**Background**

Plumbers and heating fitters bend 15 mm copper tube on site to save fittings and joints. They need a two-handled hand tube bender for this one size. One person uses it, held in both hands or with one handle in a bench vice. It lives in a tool box, gets wet and is dropped.

**Goals**

- Bend soft copper tube to EN 1057, 15 mm outside diameter with walls up to 1.0 mm, to any finished angle up to 180°, without wrinkles or visible flattening.
- Keep the bend radius at the tube's centre to 55 mm or less, so that bends fit behind boxing.
- Show the bend angle at least every 30°, and measure lengths up to 100 mm without another tool.
- Need no more than 200 N at each hand, 60 mm from the handle's end, against a moment of 50 N m about the bend's centre.
- Stay open by itself while the tube is laid in, and release a finished 180° bend without being taken apart.

**Constraints**

- Take 100 N m about the bend's centre (a pull of about 300 N near the handle ends) without permanent set.
- Mass: 1.6 kg at most.
- Length: 460 mm at most, with the handles brought together as at the end of a bend.
- Play at each pivot: 0.1 mm at most on the diameter.
- Pivots must come apart for cleaning and repair with ordinary hand tools.
- Resist corrosion in damp vans and on wet sites.
- Volume: 4,000 a year.
- Cost matters: this is a middle-priced trade tool, neither a throwaway nor a premium one. Processes and suppliers are open.

## Design

**What the tube asks for**

I start with the tube. For 15 x 1 tube the plastic section modulus is (15³ − 13³)/6 = 196 mm³. At a flow stress of about 200 MPa it bends at 39 N m, so the brief's 50 N m leaves something for friction. A dry groove could push that to perhaps 65 N m. The strength case is 100 N m.

Three tube diameters, 45 mm, is about as tight as I would go without a mandrel, and the brief allows 55 mm. A 55 mm radius would lengthen every arm round the former by 7 mm and add mass, so I choose 48 mm.

The tube must be held on one side and wiped round a grooved former from the other. A roller could do the wiping, but it touches a soft tube over only a few millimetres. I use a sliding shoe with 46 mm of straight groove and accept the friction. The straight part ends 48 mm ahead of the tangent point, so at 100 N m the shoe pushes with 100/0.048 = 2.1 kN. On the held side a hook bears from 34 mm behind the centre, which gives 100/0.034 = 2.9 kN.

**Getting the tube in and out**

The simplest lever has its shoe fixed and turns about the former's centre. That shoe could never lift off the tube. So I put the bending handle on a second pin, carried by a link from the centre pin. Swinging the handle back lifts the shoe clear, and a finished bend draws off over the former's crown.

The pins are 78.5 mm apart: 48 mm to the tube's centre, 7.6 mm of groove, 5.4 mm of shoe behind it, and 17.5 mm from the shoe's seat to the pin.

The former has a straight wall at 35° to the held leg. The tube is laid in along it at a slant, then swung straight under the hook's lip. Bending presses it harder into the hook.

Every swing ends on metal. The link travels from 10° behind the zero mark to 8° past 180°, which leaves room for springback. The handle opens 110° on its own pin, until a lug behind it meets a spur on the link. With the link on its back stop too, it stands about 39° outside the fixed handle. Closed, the same lug meets the link's edge, so handle, shoe and link turn as one lever.

Former and bending handle both run on the link's front face, and both grooves are cut 11 mm above it. One plane therefore lines them up.

**Handles, and the joint that works hardest**

At 200 N the lever need only be 250 mm, but that leaves nothing for a dry groove. The bending handle is 334 mm from pin to tip. A hand 60 mm from its end has a lever of 298 mm about the former's centre, so 50 N m takes 168 N. The fixed handle's lever is about 306 mm, which gives 163 N.

Both handles and the former are aluminium 6061-T6. The fixed handle's bar alone is about 120 cm³: 0.33 kg in aluminium and 0.95 kg in steel, and that difference would break the mass limit. The bar is 16 mm thick with flat faces for the vice. It carries a 150 mm rule.

I considered forging former and fixed handle as one. But the hook's groove faces the former, so the cutter would have to work from where the former stands. I make them separately, with a 15 mm thick tongue under a pad on the former's back. Two 5 mm spring pins, 43 mm apart, take the turning moment: 100/0.043 = 2.3 kN each. With their share of the direct push, the worse pin sees about 3.2 kN. In one shear plane it holds half its rated 17.5 kN.

The hook also pries: 2.9 kN x 21 mm = 62 N m. If the outer M6 screw took all of it, 38 mm from the tongue's tip, it would carry 1.6 kN.

The tongue's root is the hardest-worked section, about 39 x 15 mm. Prying bends it to 2,940 x 28.5/1,462 = 57 MPa, and the handle's pull adds about 24 MPa. The hook's push, 9.5 mm off the section's middle, adds about 12 MPa more with its direct tension. The 2.3 mm root radius concentrates this. I estimate a peak near 205 MPa against a yield of 240 MPa, still to be proved.

The link is 9.53 mm C45 plate, 27 mm wide. The pull acts 15.8 mm in front of its middle, so it bends as well as stretches. Across a pin hole that is 2,083 x 15.8/227 = 145 MPa, plus 15 MPa of tension. The pins are C45 too, 11.99 mm in diameter. At the link's face they see 2,083 x 11/169 = 136 MPa; an 8 mm pin would see about 455 MPa and bend.

**Pivots that hold still but come apart**

Riveted pins would be tighter, but could not be serviced. Each pin instead has a head in front and, behind the link, a disc spring, a shim ring and a circlip. The circlip's groove sets the spring's height, so nobody can overtighten the joint. I estimate 580 N of spring force and 1.3 N m of drag, against 0.83 N m from the open tool's weight.

The pins are ground to 12 g6 and the bores reamed to H7, both measured after coating. That leaves at most 0.018 + 0.017 = 0.035 mm in each bore, 0.07 mm over a pivot's two. Pins of 11.94 mm would cost less, but they would be 0.12 mm loose over the two bores, and up to 0.18 mm with tolerances, where the brief allows 0.1 mm.

**Making 4,000 a year**

Former, handles and shoe are closed-die forgings. Cutting the fixed handle from solid would start from 50 mm of thickness for a bar of 16 mm. Common casting alloys yield at about 200 MPa, too little for the tongue's root. Forging asks for draft, rounded corners and stock on the milled faces. The grooves are undercuts and are milled. The aluminium is anodised.

The former's web is sunk to save metal. Its wall slopes, leaving 4.8 mm behind the tube groove; an upright wall at the same top radius would break into it.

The shoe is C45, nitrocarburised and oxidised, because it slides under load. The link is laser-cut, then drilled and reamed in one jig. The pins are turned and ground. Link and pins are zinc-plated. Springs, shims, circlips, spring pins and screws are bought to standard.

Assembly starts with the shoe: a spring pin goes into the bending handle, the shoe goes on to it, and an M4 screw holds the toe. The former then lies face down in a nest, the fixed handle's tongue slides in sideways, and the screws go in lightly. The two spring pins are pressed in and the screws tightened. All three screws get thread locker. Both halves go on the link, the pins pass through from the front, and spring, shim and circlip follow from behind.

**Check against the brief**

- Tube size: met; grooves 15.2 mm wide.
- Finished angle to 180°: met by travel, with 8° for springback. I expect 39 x 0.048/130 x 180° = 2.6°, taking the tube's stiffness as 130 N m². The former's groove ends only about 4° past the last mark, so stiffer tube is less well supported there.
- No wrinkles or flattening: to be tested. The former's groove is at least 7.6 mm deep, so its walls reach the tube's middle.
- Radius: met, 48 mm.
- Scales: met, 15° steps and 150 mm.
- Hand force: met, 168 N at the worse handle. At 65 N m it would be about 218 N, so the groove wants oil.
- Stays open: to be tested.
- Releases a 180° bend: met; the open handle's nearest part, its eye, is 11.5 mm from the tube.
- Vice: met, on the flat bar.
- 100 N m without set: to be tested, with the tongue's root as the place to watch. A stress analysis comes first, and a larger root radius if the peak nears yield.
- Mass: estimated 1.45 kg, to be weighed.
- Length: met, 49 mm to the crown plus 362 mm to the foot, 411 mm.
- Pivot play: met, 0.07 mm at most over a pivot's two bores; the springs stop the rattle.
- Service: met, with circlip pliers, and a clamp to press the disc spring down when the circlip goes back.
- Corrosion: to be tested, above all in the shoe's groove. Zinc would wear off there and bare C45 rusts, so the shoe is nitrocarburised and oxidised. That costs more than plating but gives a hard skin for the copper to slide on; its life in the wet has to be tested. The shim rings are bare steel, and the springs, circlips and spring pins only blackened; all need a zinc-flake coat before release.
- Drops: not shown; drop tests on the handle ends and pivots must come before release.
- Cost: not costed; it needs quotes for four sets of forging dies and the machining at 4,000 a year.

Other compromises remain. I have not worked out how far the grooves tilt apart under load. One screw hole and one pin hole open through the former's ledge under the tube. The shoe screw sits between the groove's walls and needs a slim hex bit. The bending handle's milled head needs deburring. Die fill and hardness must be proved on the first forgings.

design.py (build123d, millimetres) builds the pieces and their assembly, and ends with product, the parts list, where each made piece names the folder of its shop programs. Its other words: bodies: what moves as one, the first standing still; joins: how the copies of a body hold; joints: a tree, each at 0 in the pose drawn; after: joints that move first; holds_by: the pair that keeps a setting, or hand, or load; flexible: thin and springy; stops: copies that meet at the end of a range; order: each copy with the way it comes from, and how far; show: about six seconds of the product at work; stands: false if it is held, hung or bolted down; prop: only held or worked on; yearly: how many are made in a year; spec: the ratings, loads, sizes and flows of such a product.

FILE: design.py
"""Two-handled lever bender for 15 mm tube. In the made pieces, z = 0 is the plane of the link's front face."""

import math
from functools import cache

from build123d import *


# Tube to EN 1057, 15 x 1; the grooves of former, hook and shoe are cut for it
TUBE_D, TUBE_WALL, BEND_R, TUBE_Z, GROOVE_R = 15, 1, 48, 11, 7.6
HELD_LEG, FREE_LEG = 66, 58
LEAD = (35, 25)  # radius and angle by which a groove's end curves away from the tube

# All forgings
DRAFT, STEEL_DRAFT, POCKET_DRAFT, EDGE_R, BLEND_R, CORNER_R = 3, 5, 7, 1.5, 2, 3
STOCK, SEAT_STOCK, HEAD_STOCK = 1, 2.5, 3.8  # on faces that are milled
TICK_DEPTH = 0.4

# Former, drawn from the centre pin
FORMER_PARTING, FORMER_TOP, RIM_R, NOSE_R = 1, 21.5, 49, 5
WALL_AT, WALL_INSIDE, WALL_ANGLE = 42, 34, 35  # the straight wall, along which the tube is laid in at a slant
BAY_AT, BAY_R, BAY_INSIDE = (50, -56), 53.5, 62.5  # the concave cut-away
WEB_Z, WEB_R, DISH_R, BOSS_R = 12, 31, 41, 13
LEDGE_Z, PAD_Z, LEDGE_R = 3, -10, 8
LEDGE = [(-40, 8), (-53, -7), (-56, -28), (-56, -69), (-24, -48), (-8, -52), (-15, -20)]
DIAL_STEP, DIAL_MAIN, DIAL_R, DIAL_TICKS = 15, 45, 46, (2, 4)

# Tongue of the fixed handle, flat under the former's pad: two spring pins take the handle's moment, two screws the hook's prying
TONGUE, TONGUE_FROM, TONGUE_HEEL = [(-4, -32), (-4, -18)], 13, (-77, -70)
TONGUE_BOTTOM, ROOT_X, ROOT_R = -25, -58, 2.3
SCREWS, SCREW_D, SCREW_L, SCREW_HEAD, SCREW_KEY = [(-42, -35), (-21, -31)], 6, 20, 10, 5
SCREW_HOLE, SCREW_SINK_D, SCREW_SINK, SCREW_CORE, SCREW_THREAD, SCREW_DRILLED = 6.6, 11, 6.5, 5, 15, 17.5
DOWELS, DOWEL_D, DOWEL_L, DOWEL_WALL, DOWEL_SLOT = [(-48, -47), (-11, -25)], 5, 20, 1, 0.6

# Fixed handle; its bar is drawn from the inner edge, beside the hook
BAR = Location((-57.3, -50), -2.5)
BAR_TOP, BAR_T, BAR_L, BAR_W, GRIP_W, FOOT_W, BAR_EDGE = 3, 16, 314, 28, 22, 26, 2
BAR_BOTTOM, BAR_PARTING = BAR_TOP - BAR_T, PAD_Z + 1.5 * STOCK
CRANK_AT, STEP_FROM, STEP_TO, STEP_R, FOOT_FROM, FOOT_SLANT = 6, 171, 185, 25, 300, 5
HOOK_TOP, HOOK_BACK, HOOK_TIP, HOOK_HEEL, HOOK_R = 25, (-57, -24), (-43.5, -39), (-70, -50.5), 4
HOOK_UNDER, HOOK_LIP, HOOK_RUN = LEDGE_Z + 1, -52.5, (-34, -41)  # the groove's lower lip, and its straight part
RULE_FROM, RULE_STEP, RULE_COUNT, RULE_EDGE, RULE_TICKS = 2, 10, 16, 3, (2.5, 4.5)

# Link and pins
LINK_L, LINK_W, LINK_T = 78.5, 27, 9.53
OVERBEND, BACKSWING, SHOE_BACK = 8, 10, 110  # past the last tick for springback; behind the first, and the shoe wide open, for loading
TOOTH_L, TOOTH_ROOT, TOOTH_TIP, TRACK_R = 23, 15, 6, 6  # ends the bend against the former's pad
SPUR_L, SPUR_TIP, SPUR_ROOT, SPUR_R = 20, 4, 45, 4  # stops the opened handle by its lug, clear of the other hand
BORE_D, PIN_D, PIN_END, PIN_CHAMFER, BORE_CHAMFER, LINK_ROOM = 12, 11.99, 2, 0.6, 0.3, 1.5  # bores 12 H7, pins 12 g6, after coating
CENTRE_HEAD, SHOE_HEAD, HEAD_R, CENTRE_SINK_D = (17, 3), (20.5, 4.5), 1, 18.5
CENTRE_SEAT = FORMER_TOP - CENTRE_HEAD[1]

# Behind the link, on each pin: a disc spring whose drag holds the open tool, a shim ring and a circlip
SPRING_OD, SPRING_ID, SPRING_T, SPRING_FREE, SPRING_PRESSED = 25, 12.2, 0.7, 1.6, 0.6  # DIN 2093 C, 580 N as fitted
SHIM_OD, SHIM_T = 18, 1  # DIN 988
CLIP_T, CLIP_GROOVE_D, CLIP_GROOVE_W, CLIP_B, CLIP_LUG, CLIP_GAP, CLIP_HOLE = 1, 11.5, 1.1, 1.8, 3.3, 3.3, 1.7  # DIN 471
SPRING_H = SPRING_FREE - SPRING_PRESSED
SHIM_Z = -LINK_T - SPRING_H - SHIM_T
CLIP_Z = SHIM_Z - CLIP_T

# Bending handle, drawn from the shoe pin with x along the shoe's groove
HEAD_TOP, EYE_R, EYE_ARC, SHOE_Y = 21.5, 11.5, (75, 207), -17.5
HEAD_PARTING = HEAD_TOP / 2
HEEL_X, TOE_X, THROAT, THROAT_R, NECK_AT, NECK_R = -2.5, 87.5, (92.5, -9.5), 8, 30, 30
ARM = Location((75, -0.5), 18.3)
ARM_L, ARM_TIP_W, ARM_TOP, ARM_TIP_R = 262, 19, 18, 6
RAMP, RAMP_SLOPE = Location((30, 5.5), -17), 28
RIB_W, RIB_R, RECESS_Z, RECESS_R, RECESS_DRAFT = 4, 1, 14, 3.5, 15
LUG_Y, LUG_L, LUG_W, LUG_Z = -8, 16, 9.5, -8  # stop against the link's edge and its spur

# Shoe, drawn from the same pin
SHOE_T, SHOE_HEEL_X, SHOE_ARC, SHOE_HORN_X, SHOE_TOE = 21, 1, 49.5, 28, (86, -26.5)
SHOE_TOP = TUBE_Z + SHOE_T / 2
SHOE_GROOVE_Y, SHOE_WRAP = BEND_R - LINK_L, 170
SHOE_RUN, TOE_LEAD = (2, 48), (300, 9)  # the tube bears on the straight part only; the floor falls away before the screw
SHOE_MARKS = (0, BEND_R * (math.pi / 2 - 1), BEND_R)  # zero, and a square bend measured from either end of the tube
MARK_Y, MARK_L = -20, (4, 11, 9)
SHOE_SCREW_X, SHOE_SCREW_Y = 65, SHOE_GROOVE_Y + GROOVE_R + 1.3
SHOE_SCREW_D, SHOE_SCREW_L, SHOE_SCREW_HEAD, SHOE_SCREW_KEY = 4, 12, 8.96, 2.5
SHOE_SCREW_HOLE, SHOE_SCREW_MOUTH = 4.5, 9.6
SHOE_SCREW_CORE, SHOE_SCREW_THREAD, SHOE_SCREW_DRILLED = 3.3, 10.5, 12.5
HEEL_DOWEL_X, HEEL_DOWEL_PROUD, HEEL_DOWEL_ROOM = 15, 3.5, 0.3  # a spring pin in blind holes holds the heel
SHOE_OPEN = 22

UP = (Align.CENTER, Align.CENTER, Align.MIN)
DOWN = (Align.CENTER, Align.CENTER, Align.MAX)


def on(place, x, y):
    return tuple((place * Pos(x, y)).position)[:2]


def polar(r, angle):
    return r * math.cos(math.radians(angle)), r * math.sin(math.radians(angle))


def tan(angle):
    return math.tan(math.radians(angle))


def corners(sketch, *points):
    return [sketch.vertices().sort_by_distance(p)[0] for p in points]


def level(part, z):
    """The edges that lie at that height, the longest last."""
    return part.edges().filter_by(lambda e: all(abs((e @ t).Z - z) < 1e-4 for t in (0, 0.3, 1))).sort_by(SortBy.LENGTH)


def rising(part):
    return part.edges().filter_by(lambda e: abs((e @ 0).Z - (e @ 1).Z) > 1e-3)


# Ticks, each from end to end
DIAL = [(polar(DIAL_R, a), polar(DIAL_R - DIAL_TICKS[a % DIAL_MAIN == 0], a)) for a in range(0, 181, DIAL_STEP)]
RULE = [
    (on(BAR, edge, y), on(BAR, edge + way * RULE_TICKS[k in (0, RULE_COUNT - 1)], y))
    for edge, way, first in ((RULE_EDGE - BAR_W, 1, 0), (-RULE_EDGE, -1, 1))
    for k in range(first, RULE_COUNT)
    for y in [-RULE_FROM - k * RULE_STEP]
]
MARKS = [((x, MARK_Y), (x, MARK_Y - length)) for x, length in zip(SHOE_MARKS, MARK_L)]


def ticks(lines, z):
    """Engraved vee grooves."""
    with BuildPart() as grooves:
        for a, b in lines:
            with BuildSketch(Plane.XY.offset(z)):
                SlotArc(Edge.make_line(a, b), 2 * TICK_DEPTH)
            extrude(amount=-0.9 * TICK_DEPTH, taper=45)
    return grooves.part


def tube_path():
    with BuildLine(Plane.XY.offset(TUBE_Z)) as path:
        Line((-BEND_R, -HELD_LEG), (-BEND_R, 0))
        CenterArc((0, 0), BEND_R, 180, -180)
        Line((BEND_R, 0), (BEND_R, -FREE_LEG))
    return path.wire()


def former_outline():
    with BuildSketch() as outline:
        Circle(RIM_R)
        Polygon((0, 0), (-RIM_R, -RIM_R / 2), (0, -2 * RIM_R), align=None)
        with Locations(Rot(Z=WALL_ANGLE) * Pos(-WALL_AT, 0)):
            Rectangle(RIM_R, 4 * RIM_R, align=(Align.MAX, Align.CENTER), mode=Mode.SUBTRACT)
        with Locations(BAY_AT):
            Circle(BAY_R, mode=Mode.SUBTRACT)
        fillet(outline.vertices().sort_by(Axis.Y)[0], NOSE_R)
        fillet(corners(outline, (RIM_R, -CORNER_R)), CORNER_R)
        fillet(corners(outline, (-RIM_R, 0)), 2 * NOSE_R)
    return outline.sketch


def ledge_outline():
    with BuildSketch() as outline:
        Polygon(*LEDGE, align=None)
        fillet(corners(outline, LEDGE[1], LEDGE[3]), CORNER_R)
        fillet(corners(outline, LEDGE[2], LEDGE[4]), LEDGE_R)
    return outline.sketch


def former_pocket():
    with BuildPart() as pocket:
        with BuildSketch(Plane.XY.offset(FORMER_TOP)) as plan:
            Circle(RIM_R)
            with Locations(Rot(Z=WALL_ANGLE) * Pos(-WALL_INSIDE, 0)):
                Rectangle(RIM_R, 4 * RIM_R, align=(Align.MAX, Align.CENTER), mode=Mode.SUBTRACT)
            with Locations(BAY_AT):
                Circle(BAY_INSIDE, mode=Mode.SUBTRACT)
            Circle(BOSS_R, mode=Mode.SUBTRACT)
            fillet(plan.vertices().sort_by_distance((0, 0))[:2], CORNER_R)
        extrude(amount=WEB_Z - FORMER_TOP, taper=POCKET_DRAFT)
        with Locations(Pos(Z=WEB_Z) * Rot(Z=-WALL_ANGLE)):
            Cone(WEB_R, DISH_R, FORMER_TOP - WEB_Z, align=UP, mode=Mode.INTERSECT)
        fillet([e for e in rising(pocket) if math.hypot(e.center().X, e.center().Y) > WEB_R], BLEND_R)
        fillet(level(pocket, WEB_Z), EDGE_R)
    return pocket.part


@cache
def former_forging():
    parting = Plane.XY.offset(FORMER_PARTING)
    with BuildPart() as back:  # the pad for the handle's tongue
        with BuildSketch(parting) as plan:
            add([former_outline(), ledge_outline()])
            fillet(corners(plan, (-RIM_R, -CORNER_R), (Vector(LEDGE[4]) + Vector(LEDGE[5])) / 2), NOSE_R)
        extrude(amount=PAD_Z - STOCK - FORMER_PARTING, taper=DRAFT)
        with BuildSketch(Plane.YZ) as step:
            riser = [(-LINK_W / 2, PAD_Z - STOCK), (STOCK - LINK_W / 2, -STOCK)]
            Polygon((-2 * RIM_R, 2 * PAD_Z), (-2 * RIM_R, PAD_Z - STOCK), *riser, (2 * RIM_R, -STOCK), (2 * RIM_R, 2 * PAD_Z), align=None)
            fillet(corners(step, *riser), CORNER_R)
        extrude(amount=2 * RIM_R, both=True, mode=Mode.SUBTRACT)
        fillet(level(back, -STOCK)[-1], EDGE_R)
    with BuildPart() as ledge:
        extrude(parting * ledge_outline(), amount=LEDGE_Z - FORMER_PARTING, dir=(0, 0, 1), taper=DRAFT)
        fillet(level(ledge, LEDGE_Z), EDGE_R)
    with BuildPart() as forging:
        extrude(parting * former_outline(), amount=FORMER_TOP - FORMER_PARTING, taper=DRAFT)
        add(former_pocket(), mode=Mode.SUBTRACT)
        fillet(level(forging, FORMER_TOP), EDGE_R)
        add(ledge.part)
        fillet(forging.edges(Select.NEW), BLEND_R)
        add(back.part)
    return forging.part


def drilled(d, depth):
    """A blind hole along +z with the point of a 140 degree drill."""
    with BuildPart() as hole:
        with BuildSketch(Plane.XZ):
            Polygon((0, 0), (d / 2, 0), (d / 2, depth), (0, depth + d / 2 / tan(70)), align=None)
        revolve(axis=Axis.Z)
    return hole.part


def make_former():
    with BuildPart() as former:
        add(former_forging())
        with BuildSketch(Plane.XZ.offset(HELD_LEG)):  # groove for 15 mm tube
            with Locations((-BEND_R - GROOVE_R, TUBE_Z)):
                SlotCenterToCenter(2 * GROOVE_R, 2 * GROOVE_R)
        sweep(path=tube_path(), mode=Mode.SUBTRACT)
        with BuildSketch():  # the link's track, between a stop for its edge and one for its tooth
            Circle(LINK_W / 2 + LINK_ROOM)
            with Locations(Rot(Z=BACKSWING) * Pos(0, -LINK_W / 2)):
                Rectangle(2 * LINK_L, LINK_L, align=(Align.CENTER, Align.MIN))
            with Locations(Rot(Z=-OVERBEND) * Pos(0, -TOOTH_L - TRACK_R)):
                RectangleRounded(LINK_L, LINK_L, TRACK_R, align=(Align.MIN, Align.MIN))
        extrude(amount=2 * PAD_Z, mode=Mode.SUBTRACT)
        split(bisect_by=Plane.XY.offset(PAD_Z))  # seat of the tongue
        with Locations(*[(*at, PAD_Z) for at in SCREWS]):
            add(drilled(SCREW_CORE, SCREW_DRILLED), mode=Mode.SUBTRACT)
            Cylinder(SCREW_D / 2, SCREW_THREAD, align=UP, mode=Mode.SUBTRACT)
        with Locations(*[(*at, PAD_Z) for at in DOWELS]):
            add(drilled(DOWEL_D, SCREW_DRILLED), mode=Mode.SUBTRACT)
        with Locations((0, 0, FORMER_TOP)):
            CounterBoreHole(BORE_D / 2, CENTRE_SINK_D / 2, FORMER_TOP - CENTRE_SEAT)
        add(ticks(DIAL, FORMER_TOP), mode=Mode.SUBTRACT)
    return former.part


def bar_outline(*head):
    """The bar, and the corners of its head from the inner edge to the hook's back."""
    crank = on(BAR, -BAR_W, CRANK_AT)
    step = [on(BAR, -BAR_W, -STEP_FROM), on(BAR, -GRIP_W, -STEP_TO), on(BAR, -GRIP_W, -FOOT_FROM)]
    foot = [on(BAR, -FOOT_W, -BAR_L), on(BAR, 0, FOOT_SLANT - BAR_L)]
    with BuildSketch(Plane.XY.offset(BAR_PARTING)) as outline:
        Polygon(crank, *step, *foot, *head, HOOK_BACK, align=None)
        fillet(corners(outline, *step), STEP_R)
        fillet(corners(outline, *foot), CORNER_R)
        fillet(corners(outline, crank, *head, HOOK_BACK), HOOK_R)
    return outline.sketch


def bar_half(head, heel, face, height):
    """What one die forms: the bar as far as that face, and its head, which stands out to that height from the heel on."""
    way = math.copysign(1, height - face)
    with BuildPart() as heights:
        with BuildSketch(Plane.XY.offset(face)):
            with Locations(heel):
                RectangleRounded(3 * BAR_W, 3 * BAR_W, HOOK_R, align=(Align.MIN, Align.MIN))
        extrude(amount=way * HOOK_TOP, taper=DRAFT)
        with Locations((0, 0, face - way * BAR_T / 2)):
            Box(3 * BAR_L, 3 * BAR_L, BAR_T)
        fillet(level(heights, face)[:-4], BLEND_R)
    with BuildPart() as half:
        extrude(bar_outline(*head), amount=height - BAR_PARTING, taper=DRAFT)
        add(heights.part, mode=Mode.INTERSECT)
        fillet(level(half, face)[-1], BAR_EDGE)
        fillet(level(half, height), EDGE_R)
    return half.part


@cache
def fixed_handle_forging():
    hook, tongue = [on(BAR, 0, 0), HOOK_TIP], [on(BAR, 0, -TONGUE_FROM), *TONGUE]
    with BuildPart() as forging:
        extrude(bar_outline(*hook), amount=2 * BLEND_R, taper=DRAFT)  # the blend from hook to tongue
        with Locations((0, 0, BAR_PARTING)):
            Box(3 * BAR_L, 3 * BAR_L, BLEND_R, align=DOWN)
        fillet(level(forging, BAR_PARTING)[:-4], BLEND_R)
        extrude(bar_outline(*tongue), amount=BLEND_R, taper=DRAFT, mode=Mode.INTERSECT)
        add(bar_half(hook, HOOK_HEEL, BAR_TOP, HOOK_TOP))
        add(bar_half(tongue, TONGUE_HEEL, BAR_BOTTOM, TONGUE_BOTTOM))
    return forging.part


HOOK_GROOVE_X = -BEND_R + GROOVE_R - TUBE_D / 2  # its floor bears on the tube
SCREW_Z = TONGUE_BOTTOM + SCREW_SINK


def make_fixed_handle():
    with BuildPart() as handle:
        add(fixed_handle_forging())
        with BuildSketch(Plane.XZ):  # the tongue's face, and room for the ledge under the hook's lip
            with Locations((ROOT_X, PAD_Z)):
                RectangleRounded(-2 * ROOT_X, HOOK_UNDER - PAD_Z, ROOT_R, align=(Align.MIN, Align.MIN))
            with Locations((HOOK_LIP, 0)):
                Rectangle(BAR_W, TUBE_Z, align=(Align.MIN, Align.MIN))
        extrude(amount=2 * HELD_LEG, mode=Mode.SUBTRACT)
        with BuildLine(Plane.XY.offset(TUBE_Z)) as path:
            run = Line(*[(HOOK_GROOVE_X, y) for y in HOOK_RUN])
            JernArc(run @ 0, (0, 1), *LEAD)
            JernArc(run @ 1, (0, -1), LEAD[0], -LEAD[1])
        with BuildSketch(Plane.XZ.offset(-HOOK_RUN[0])):  # groove for 15 mm tube
            with Locations((HOOK_GROOVE_X + GROOVE_R, TUBE_Z)):
                SlotCenterToCenter(2 * GROOVE_R, 2 * GROOVE_R)
        sweep(path=path.wire(), mode=Mode.SUBTRACT)
        with Locations(*[Pos(*at, TONGUE_BOTTOM) * Rot(X=180) for at in SCREWS]):
            CounterBoreHole(SCREW_HOLE / 2, SCREW_SINK_D / 2, SCREW_SINK, PAD_Z - TONGUE_BOTTOM)
        with Locations(*[(*at, TONGUE_BOTTOM) for at in DOWELS]):
            Cylinder(DOWEL_D / 2, PAD_Z - TONGUE_BOTTOM, align=UP, mode=Mode.SUBTRACT)
        add(ticks(RULE, BAR_TOP), mode=Mode.SUBTRACT)
    return handle.part


@cache
def bending_handle_forging():
    half = (EYE_ARC[1] - EYE_ARC[0]) / 2
    eye = polar(EYE_R / math.cos(math.radians(half)), EYE_ARC[0] + half)
    neck = on(Location(polar(EYE_R, EYE_ARC[0]), EYE_ARC[0] - 90), NECK_AT, 0)
    seat = [(HEEL_X + (HEAD_STOCK - SEAT_STOCK) * tan(EYE_ARC[1]), SHOE_Y - HEAD_STOCK), (TOE_X, SHOE_Y - HEAD_STOCK)]
    tip = [on(ARM, ARM_L, way * ARM_TIP_W / 2) for way in (-1, 1)]
    with BuildPart() as relief:  # all that lies above the ribs and the web, as far as the ramp
        with BuildSketch(Plane.XY.offset(ARM_TOP)) as plan:
            Polygon(Vector(THROAT) * 2 - tip[0], *tip, neck, align=None)
            offset(amount=-RIB_W)
            with Locations(ARM):
                Rectangle(2 * ARM_L, ARM_L, align=(Align.MAX, Align.CENTER), mode=Mode.SUBTRACT)
            fillet(plan.vertices(), RECESS_R)
        extrude(amount=RECESS_Z - ARM_TOP, taper=RECESS_DRAFT)
        with Locations(ARM * Pos(Z=ARM_TOP)):
            Box(3 * ARM_L, ARM_L, HEAD_TOP, align=UP)
        fillet(level(relief, ARM_TOP).filter_by(lambda e: e.length < ARM_L - RIB_W), RIB_R)
        fillet(level(relief, RECESS_Z), EDGE_R)
        split(bisect_by=Plane(RAMP * Pos(Z=HEAD_TOP) * Rot(X=-RAMP_SLOPE)))
    with BuildPart() as lug:
        with BuildSketch(Plane.XY.offset(STOCK)):
            with Locations((LINK_W / 2 - SEAT_STOCK, LUG_Y + SEAT_STOCK)):
                RectangleRounded(LUG_L + 2 * SEAT_STOCK, LUG_W + SEAT_STOCK, CORNER_R, align=(Align.MIN, Align.MAX))
        extrude(amount=LUG_Z - STOCK, taper=DRAFT)
        fillet(level(lug, LUG_Z), EDGE_R)
    with BuildPart() as forging:
        with BuildSketch(Plane.XY.offset(HEAD_PARTING)) as plan:
            Polygon(*seat, THROAT, *tip, neck, eye, align=None)
            for points, r in (([eye], EYE_R), ([neck], NECK_R), ([THROAT], THROAT_R), (tip, ARM_TIP_R), (seat, CORNER_R)):
                fillet(corners(plan, *points), r)
        extrude(amount=HEAD_TOP + STOCK - HEAD_PARTING, taper=DRAFT)
        with BuildSketch(Plane(RAMP * Plane.YZ.location)) as ramp:
            slope = [(-STOCK / tan(RAMP_SLOPE), HEAD_TOP + STOCK), ((HEAD_TOP - ARM_TOP) / tan(RAMP_SLOPE), ARM_TOP)]
            Polygon((-RIB_W, 2 * HEAD_TOP), (-RIB_W, HEAD_TOP + STOCK), *slope, (ARM_L, ARM_TOP), (ARM_L, 2 * HEAD_TOP), align=None)
            fillet(corners(ramp, *slope), CORNER_R)
        extrude(amount=2 * ARM_L, both=True, mode=Mode.SUBTRACT)
        fillet(level(forging, ARM_TOP)[-1:], EDGE_R)
        add(relief.part, mode=Mode.SUBTRACT)
        mirror(about=Plane.XY.offset(HEAD_PARTING))
        add(lug.part)
        fillet(forging.edges(Select.NEW), EDGE_R)
    return forging.part


SHOE_SCREW = Pos(SHOE_SCREW_X, SHOE_SCREW_Y, TUBE_Z) * Rot(X=90)
HEEL_DOWEL = Pos(HEEL_DOWEL_X, SHOE_Y, TUBE_Z) * Rot(X=-90)
HEEL_DOWEL_DRILLED = DOWEL_L - HEEL_DOWEL_PROUD + HEEL_DOWEL_ROOM


def make_bending_handle():
    with BuildPart() as handle:
        add(bending_handle_forging())
        split(bisect_by=Plane.XZ.offset(-SHOE_Y), keep=Keep.BOTTOM)  # seat of the shoe
        with BuildSketch():  # the link's track round the lug
            Rectangle(4 * LINK_L, LINK_L)
            with Locations((LINK_W / 2, LUG_Y)):
                Rectangle(LUG_L, LINK_L, align=(Align.MIN, Align.MAX), mode=Mode.SUBTRACT)
        extrude(amount=LUG_Z, mode=Mode.SUBTRACT)
        split(bisect_by=Plane.XY.offset(HEAD_TOP), keep=Keep.BOTTOM)  # the pin's head runs on this face
        Hole(BORE_D / 2)
        add(HEEL_DOWEL * drilled(DOWEL_D, HEEL_DOWEL_DRILLED), mode=Mode.SUBTRACT)
        with Locations(Pos(SHOE_SCREW_X, SHOE_Y, TUBE_Z) * Rot(X=-90)):
            add(drilled(SHOE_SCREW_CORE, SHOE_SCREW_DRILLED), mode=Mode.SUBTRACT)
            Cylinder(SHOE_SCREW_D / 2, SHOE_SCREW_THREAD, align=UP, mode=Mode.SUBTRACT)
    return handle.part

def shoe_forging():
    heel, horn = [(x, math.sqrt(SHOE_ARC**2 - x**2) - LINK_L) for x in (SHOE_HEEL_X, SHOE_HORN_X)]
    seat = [(TOE_X + SEAT_STOCK, SHOE_Y + SEAT_STOCK), (HEEL_X - SEAT_STOCK, SHOE_Y + SEAT_STOCK)]
    with BuildPart() as forging:
        with BuildSketch(Plane.XY.offset(TUBE_Z)) as plan:
            with BuildLine():
                Polyline(horn, SHOE_TOE, *seat, heel)
                RadiusArc(heel, horn, SHOE_ARC)  # clears the former's rim
            make_face()
            fillet(plan.vertices(), CORNER_R)
        extrude(amount=SHOE_T / 2, taper=STEEL_DRAFT)
        fillet(level(forging, SHOE_TOP), EDGE_R)
        mirror(about=Plane.XY.offset(TUBE_Z))
    return forging.part


def countersunk(hole, head, mouth):
    """The seat of an ISO 10642 screw, whose head's face lies at z = 0, below the surface."""
    with BuildPart() as seat:
        with BuildSketch(Plane.XZ):
            Polygon((0, head), (mouth / 2, head), (mouth / 2, (mouth - head) / 2), (hole / 2, (hole - head) / 2), (hole / 2, -head), (0, -head), align=None)
        revolve(axis=Axis.Z)
    return seat.part


def make_shoe():
    with BuildPart() as shoe:
        add(shoe_forging())
        split(bisect_by=Plane.XZ.offset(-SHOE_Y))
        with BuildLine(Plane.XY.offset(TUBE_Z)) as path:
            run = Line(*[(x, SHOE_GROOVE_Y) for x in SHOE_RUN])
            JernArc(run @ 0, (-1, 0), LEAD[0], -LEAD[1])
            JernArc(run @ 1, (1, 0), *TOE_LEAD)
        with BuildSketch(Plane.YZ.shift_origin((0, SHOE_GROOVE_Y, TUBE_Z)).offset(SHOE_RUN[0])):  # groove for 15 mm tube
            with BuildLine():
                floor = CenterArc((0, 0), GROOVE_R, -SHOE_WRAP / 2, SHOE_WRAP)
                Polyline(floor @ 1, floor @ 1 + floor % 1 * TUBE_D, floor @ 0 - floor % 0 * TUBE_D, floor @ 0)
            make_face()
        sweep(path=path.wire(), mode=Mode.SUBTRACT)
        add(SHOE_SCREW * countersunk(SHOE_SCREW_HOLE, SHOE_SCREW_HEAD, SHOE_SCREW_MOUTH), mode=Mode.SUBTRACT)
        with Locations(HEEL_DOWEL):
            Cylinder(DOWEL_D / 2, HEEL_DOWEL_PROUD + HEEL_DOWEL_ROOM, align=DOWN, mode=Mode.SUBTRACT)
        add(ticks(MARKS, SHOE_TOP), mode=Mode.SUBTRACT)
    return shoe.part


TOOTH = [(0, -LINK_W / 2), (0, -TOOTH_L), (TOOTH_TIP, -TOOTH_L), (TOOTH_ROOT, -LINK_W / 2)]
OPENED = Pos(LINK_L, 0) * Rot(Z=SHOE_BACK - 90)  # the bending handle on its back stop
SPUR = [on(OPENED, *p) for p in (polar(LINK_W / 2, SPUR_ROOT), (SPUR_L, LUG_Y + SPUR_TIP), (SPUR_L, LUG_Y), (math.sqrt(LINK_W**2 / 4 - LUG_Y**2), LUG_Y))]


def make_link():
    with BuildPart() as link:
        with BuildSketch() as plan:
            SlotCenterPoint((LINK_L / 2, 0), (0, 0), LINK_W)
            Polygon(*TOOTH, align=None)
            Polygon((LINK_L, 0), *SPUR[::-1], align=None)
            fillet(corners(plan, SPUR[-1]), SPUR_R)
        extrude(amount=-LINK_T)
        with Locations((0, 0), (LINK_L, 0)):
            CounterSinkHole(BORE_D / 2, BORE_D / 2 + BORE_CHAMFER, counter_sink_angle=90)
    return link.part


def pin(head, seat):
    """A headed pin, at full size through the link; its circlip's groove sets the height of the disc spring."""
    r, top, end = head[0] / 2, seat + head[1], CLIP_Z - PIN_END
    with BuildPart() as part:
        with BuildSketch(Plane.XZ) as half:
            Polygon((0, end), (PIN_D / 2, end), (PIN_D / 2, seat), (r, seat), (r, top), (0, top), align=None)
            fillet(corners(half, (r, top)), HEAD_R)
            chamfer(corners(half, (PIN_D / 2, end)), PIN_CHAMFER)
            with Locations((CLIP_GROOVE_D / 2, CLIP_Z)):  # DIN 471 groove for a 12 mm shaft
                Rectangle(r, CLIP_GROOVE_W, align=(Align.MIN, Align.MIN), mode=Mode.SUBTRACT)
        revolve(axis=Axis.Z)
    return part.part


def make_centre_pin():
    return pin(CENTRE_HEAD, CENTRE_SEAT)


def make_shoe_pin():
    return pin(SHOE_HEAD, HEAD_TOP)


def make_spring_washer():
    """As fitted, from the face that its outer edge bears on."""
    with BuildPart() as spring:
        with BuildSketch(Plane.XZ):
            Polygon((SPRING_OD / 2, 0), (SPRING_ID / 2, SPRING_T - SPRING_H), (SPRING_ID / 2, -SPRING_H), (SPRING_OD / 2, -SPRING_T), align=None)
        revolve(axis=Axis.Z)
    return spring.part


def make_shim():
    with BuildPart() as shim:
        Cylinder(SHIM_OD / 2, SHIM_T, align=UP)
        Hole(BORE_D / 2)
    return shim.part


def make_circlip():
    r = CLIP_GROOVE_D / 2
    with BuildPart() as clip:
        with BuildSketch():
            with Locations((0, 0.2 * CLIP_B)):
                Circle(r + 0.8 * CLIP_B)
            Rectangle(3 * CLIP_GAP, r + CLIP_LUG, align=(Align.CENTER, Align.MAX))
            Circle(r + CLIP_LUG, mode=Mode.INTERSECT)
            Circle(r, mode=Mode.SUBTRACT)
            Rectangle(CLIP_GAP, 2 * r, align=(Align.CENTER, Align.MAX), mode=Mode.SUBTRACT)
            with Locations(*[(way * CLIP_GAP, -r - CLIP_HOLE / 2) for way in (-1, 1)]):
                Circle(CLIP_HOLE / 2, mode=Mode.SUBTRACT)
        extrude(amount=CLIP_T)
    return clip.part


def make_spring_pin():
    """ISO 8752, as fitted, from its end."""
    with BuildPart() as dowel:
        Cylinder(DOWEL_D / 2, DOWEL_L, align=DOWN)
        chamfer(dowel.edges().filter_by(GeomType.CIRCLE), DOWEL_WALL, DOWEL_WALL / 2)
        Hole(DOWEL_D / 2 - DOWEL_WALL)
        Box(DOWEL_SLOT, DOWEL_D, DOWEL_L, align=(Align.CENTER, Align.MAX, Align.MAX), mode=Mode.SUBTRACT)
    return dowel.part


def make_handle_screw():
    """ISO 4762, from the underside of its head."""
    with BuildPart() as screw:
        Cylinder(SCREW_D / 2, SCREW_L, align=DOWN)
        Cylinder(SCREW_HEAD / 2, SCREW_D, align=UP)
        with BuildSketch(Plane.XY.offset(SCREW_D)):
            RegularPolygon(SCREW_KEY / 2, 6, major_radius=False)
        extrude(amount=-0.6 * SCREW_KEY, mode=Mode.SUBTRACT)
    return screw.part


def make_shoe_screw():
    """ISO 10642, from the face of its head."""
    r, head = SHOE_SCREW_D / 2, SHOE_SCREW_HEAD / 2
    with BuildPart() as screw:
        with BuildSketch(Plane.XZ):
            Polygon((0, 0), (head, 0), (r, r - head), (r, -SHOE_SCREW_L), (0, -SHOE_SCREW_L), align=None)
        revolve(axis=Axis.Z)
        with BuildSketch():
            RegularPolygon(SHOE_SCREW_KEY / 2, 6, major_radius=False)
        extrude(amount=-0.6 * SHOE_SCREW_KEY, mode=Mode.SUBTRACT)
    return screw.part


def make_tube():
    with BuildPart() as tube:
        with BuildSketch(Plane.XZ.offset(HELD_LEG)):
            with Locations((-BEND_R, TUBE_Z)):
                Circle(TUBE_D / 2)
                Circle(TUBE_D / 2 - TUBE_WALL, mode=Mode.SUBTRACT)
        sweep(path=tube_path())
    return tube.part


LIFT = -TONGUE_BOTTOM
TOOL = Pos(Z=LIFT)
LEVER = TOOL * Pos(LINK_L, 0) * Rot(Z=SHOE_OPEN - 90)

if __name__ == "__main__":
    spring, shim, clip, screw, dowel = make_spring_washer(), make_shim(), make_circlip(), make_handle_screw(), make_spring_pin()
    dowels = [*[TOOL * Pos(*at, PAD_Z + DOWEL_L / 2) for at in DOWELS], LEVER * HEEL_DOWEL * Pos(Z=DOWEL_L - HEEL_DOWEL_PROUD)]
    assembly = Compound(children=[
        TOOL * make_former(),  # Former-1
        TOOL * make_fixed_handle(),  # Fixed handle-1
        *[TOOL * Pos(*at, SCREW_Z) * Rot(X=180) * screw for at in SCREWS],  # Handle screw
        *[place * dowel for place in dowels],  # Spring pin
        TOOL * make_link(),  # Link-1
        TOOL * make_centre_pin(),  # Centre pin-1
        LEVER * make_shoe_pin(),  # Shoe pin-1
        *[pivot * Pos(Z=-LINK_T) * spring for pivot in (TOOL, LEVER)],  # Spring washer
        *[pivot * Pos(Z=SHIM_Z) * shim for pivot in (TOOL, LEVER)],  # Shim ring
        *[pivot * Pos(Z=CLIP_Z) * clip for pivot in (TOOL, LEVER)],  # Circlip
        LEVER * make_bending_handle(),  # Bending handle-1
        LEVER * make_shoe(),  # Shoe-1
        LEVER * SHOE_SCREW * make_shoe_screw(),  # Shoe screw-1
        TOOL * make_tube(),  # Copper tube-1
    ])

FORGED = {"material": "aluminium 6061-T6", "finish": "satin aluminium"}
PLATED = {"material": "steel C45", "finish": "zinc steel"}
NITRIDED = {"material": "steel C45", "finish": "blackened steel"}  # nitrocarburised and oxidised
SPRUNG = {"material": "spring steel", "finish": "blackened steel"}
RATED_MOMENT, RATED_PULL = 100, 300  # N m about the centre pin, N at the grips
HOOK_THRUST, SHOE_THRUST = (round(1000 * RATED_MOMENT / arm) for arm in (-HOOK_RUN[0], SHOE_RUN[1]))  # N of the tube, at that moment
WIDE_OPEN = SHOE_BACK - SHOE_OPEN
product = {
    "name": "Lever tube bender, 15 mm",
    "yearly": 4000,
    "pieces": {
        "Former": {"folder": "former", **FORGED},
        "Fixed handle": {"folder": "fixed_handle", **FORGED},
        "Bending handle": {"folder": "bending_handle", **FORGED},
        "Shoe": {"folder": "shoe", **NITRIDED},
        "Link": {"folder": "link", **PLATED},
        "Centre pin": {"folder": "centre_pin", **PLATED},
        "Shoe pin": {"folder": "shoe_pin", **PLATED},
        "Spring washer": {"bought": "disc spring DIN 2093 C, 25 x 12.2 x 0.7, 600 N", **SPRUNG, "grams": 2.05, "flexible": True},
        "Shim ring": {"bought": "shim ring 12 x 18 x 1, steel, DIN 988", "material": "steel", "finish": "steel", "grams": 1.11},
        "Circlip": {"bought": "shaft circlip DIN 471 12 x 1, groove 11.5 x 1.1", **SPRUNG, "grams": 0.5, "flexible": True},
        "Spring pin": {"bought": "slotted spring pin ISO 8752 5 x 20, heavy duty, 17.54 kN", **SPRUNG, "grams": 1.8},
        "Handle screw": {"bought": f"ISO4762 M{SCREW_D}x{SCREW_L}"},  # fitted with thread locker
        "Shoe screw": {"bought": f"ISO10642 M{SHOE_SCREW_D}x{SHOE_SCREW_L}"},  # fitted with thread locker
        "Copper tube": {"bought": "soft copper tube EN 1057 15 x 1", "material": "copper", "finish": "copper", "prop": True},
    },
    "bodies": {
        "former": ["Former-1", "Fixed handle-1", "Handle screw-1", "Handle screw-2", "Spring pin-1", "Spring pin-2", "Copper tube-1"],
        "link": ["Link-1", "Centre pin-1", "Shoe pin-1", *[f"{name}-{k}" for name in ("Spring washer", "Shim ring", "Circlip") for k in (1, 2)]],
        "lever": ["Bending handle-1", "Shoe-1", "Shoe screw-1", "Spring pin-3"],
    },
    "joins": [
        *[[f"Spring pin-{k}", piece, "press"] for k in (1, 2) for piece in ("Former-1", "Fixed handle-1")],
        *[["Spring pin-3", piece, "press"] for piece in ("Bending handle-1", "Shoe-1")],
        ["Circlip-1", "Centre pin-1", "snap"],
        ["Circlip-2", "Shoe pin-1", "snap"],
        ["Copper tube-1", "Former-1", "rests"],
    ],
    "joints": [
        {"name": "bend", "type": "hinge", "on": "former", "moves": "link", "at": [0, 0, LIFT], "axis": [0, 0, 1], "range": [-OVERBEND, 180 + BACKSWING], "after": {"shoe": WIDE_OPEN}, "holds_by": ["Link-1", "Former-1"]},
        {"name": "shoe", "type": "hinge", "on": "link", "moves": "lever", "at": [LINK_L, 0, LIFT], "axis": [0, 0, 1], "range": [-SHOE_OPEN, WIDE_OPEN], "holds_by": ["Link-1", "Bending handle-1"]},
    ],
    "stops": [
        {"joint": "bend", "at": -OVERBEND, "between": ["Link-1", "Former-1"]},
        {"joint": "bend", "at": 180 + BACKSWING, "between": ["Link-1", "Former-1"]},
        {"joint": "shoe", "at": -SHOE_OPEN, "between": ["Bending handle-1", "Link-1"]},
        {"joint": "shoe", "at": WIDE_OPEN, "between": ["Bending handle-1", "Link-1"]},
    ],
    "order": [
        {"put": ["Link-1"]},
        {"group": "lever", "steps": [
            {"put": ["Bending handle-1"]},
            *[{"put": [copy], "from": [*polar(1, SHOE_OPEN + 180), 0], "travel": 30} for copy in ("Spring pin-3", "Shoe-1", "Shoe screw-1")],
        ]},
        {"put": ["@lever"], "from": [0, 0, 1], "travel": 30},
        # The former lies face down on the press's anvil; the screws hold the tongue while the pins are pressed, and are tightened after
        {"group": "former", "steps": [
            {"put": ["Former-1"]},
            {"put": ["Fixed handle-1"], "from": [-1, 0, 0], "travel": 60},
            {"put": ["Handle screw-1", "Handle screw-2"], "from": [0, 0, -1], "travel": 30},
            {"put": ["Spring pin-1", "Spring pin-2"], "from": [0, 0, -1], "travel": 30},
        ]},
        {"put": ["@former"], "from": [0, 0, 1], "travel": 60},
        {"put": ["Centre pin-1", "Shoe pin-1"], "from": [0, 0, 1], "travel": 40},
        *[{"put": [f"{name}-1", f"{name}-2"], "from": [0, 0, -1], "travel": 10} for name in ("Spring washer", "Shim ring", "Circlip")],
        {"put": ["Copper tube-1"], "from": [0, 1, 0], "travel": 120},  # the way a bend comes out; straight tube is laid in at a slant
    ],
    "show": [
        {"move": {"shoe": WIDE_OPEN}, "seconds": 0.7},
        {"move": {"bend": 180 + BACKSWING}, "seconds": 1.4},
        {"move": {"bend": 180}, "seconds": 0.4},
        {"move": {"shoe": -SHOE_OPEN}, "seconds": 0.8},
        {"move": {"bend": 0}, "seconds": 2.6},
        {"move": {"shoe": 0}, "seconds": 0.4},
    ],
    "stands": False,
    "spec": {"grams": 1450, "loads": [
        {"joint": "bend", "newton_metres": RATED_MOMENT},
        {"joint": "shoe", "newtons": RATED_PULL},
        {"on": "Fixed handle-1", "newtons": RATED_PULL, "way": [1, 0, 0], "at": [*on(BAR, -GRIP_W, -FOOT_FROM), LIFT + BAR_TOP - BAR_T / 2]},
        {"on": "Fixed handle-1", "newtons": HOOK_THRUST, "way": [-1, 0, 0], "at": [HOOK_GROOVE_X - GROOVE_R, HOOK_RUN[0], LIFT + TUBE_Z]},
        {"on": "Shoe-1", "newtons": SHOE_THRUST, "way": [*polar(1, SHOE_OPEN), 0], "at": [*on(LEVER, SHOE_RUN[1], SHOE_GROOVE_Y + GROOVE_R), LIFT + TUBE_Z]},
    ]},
}
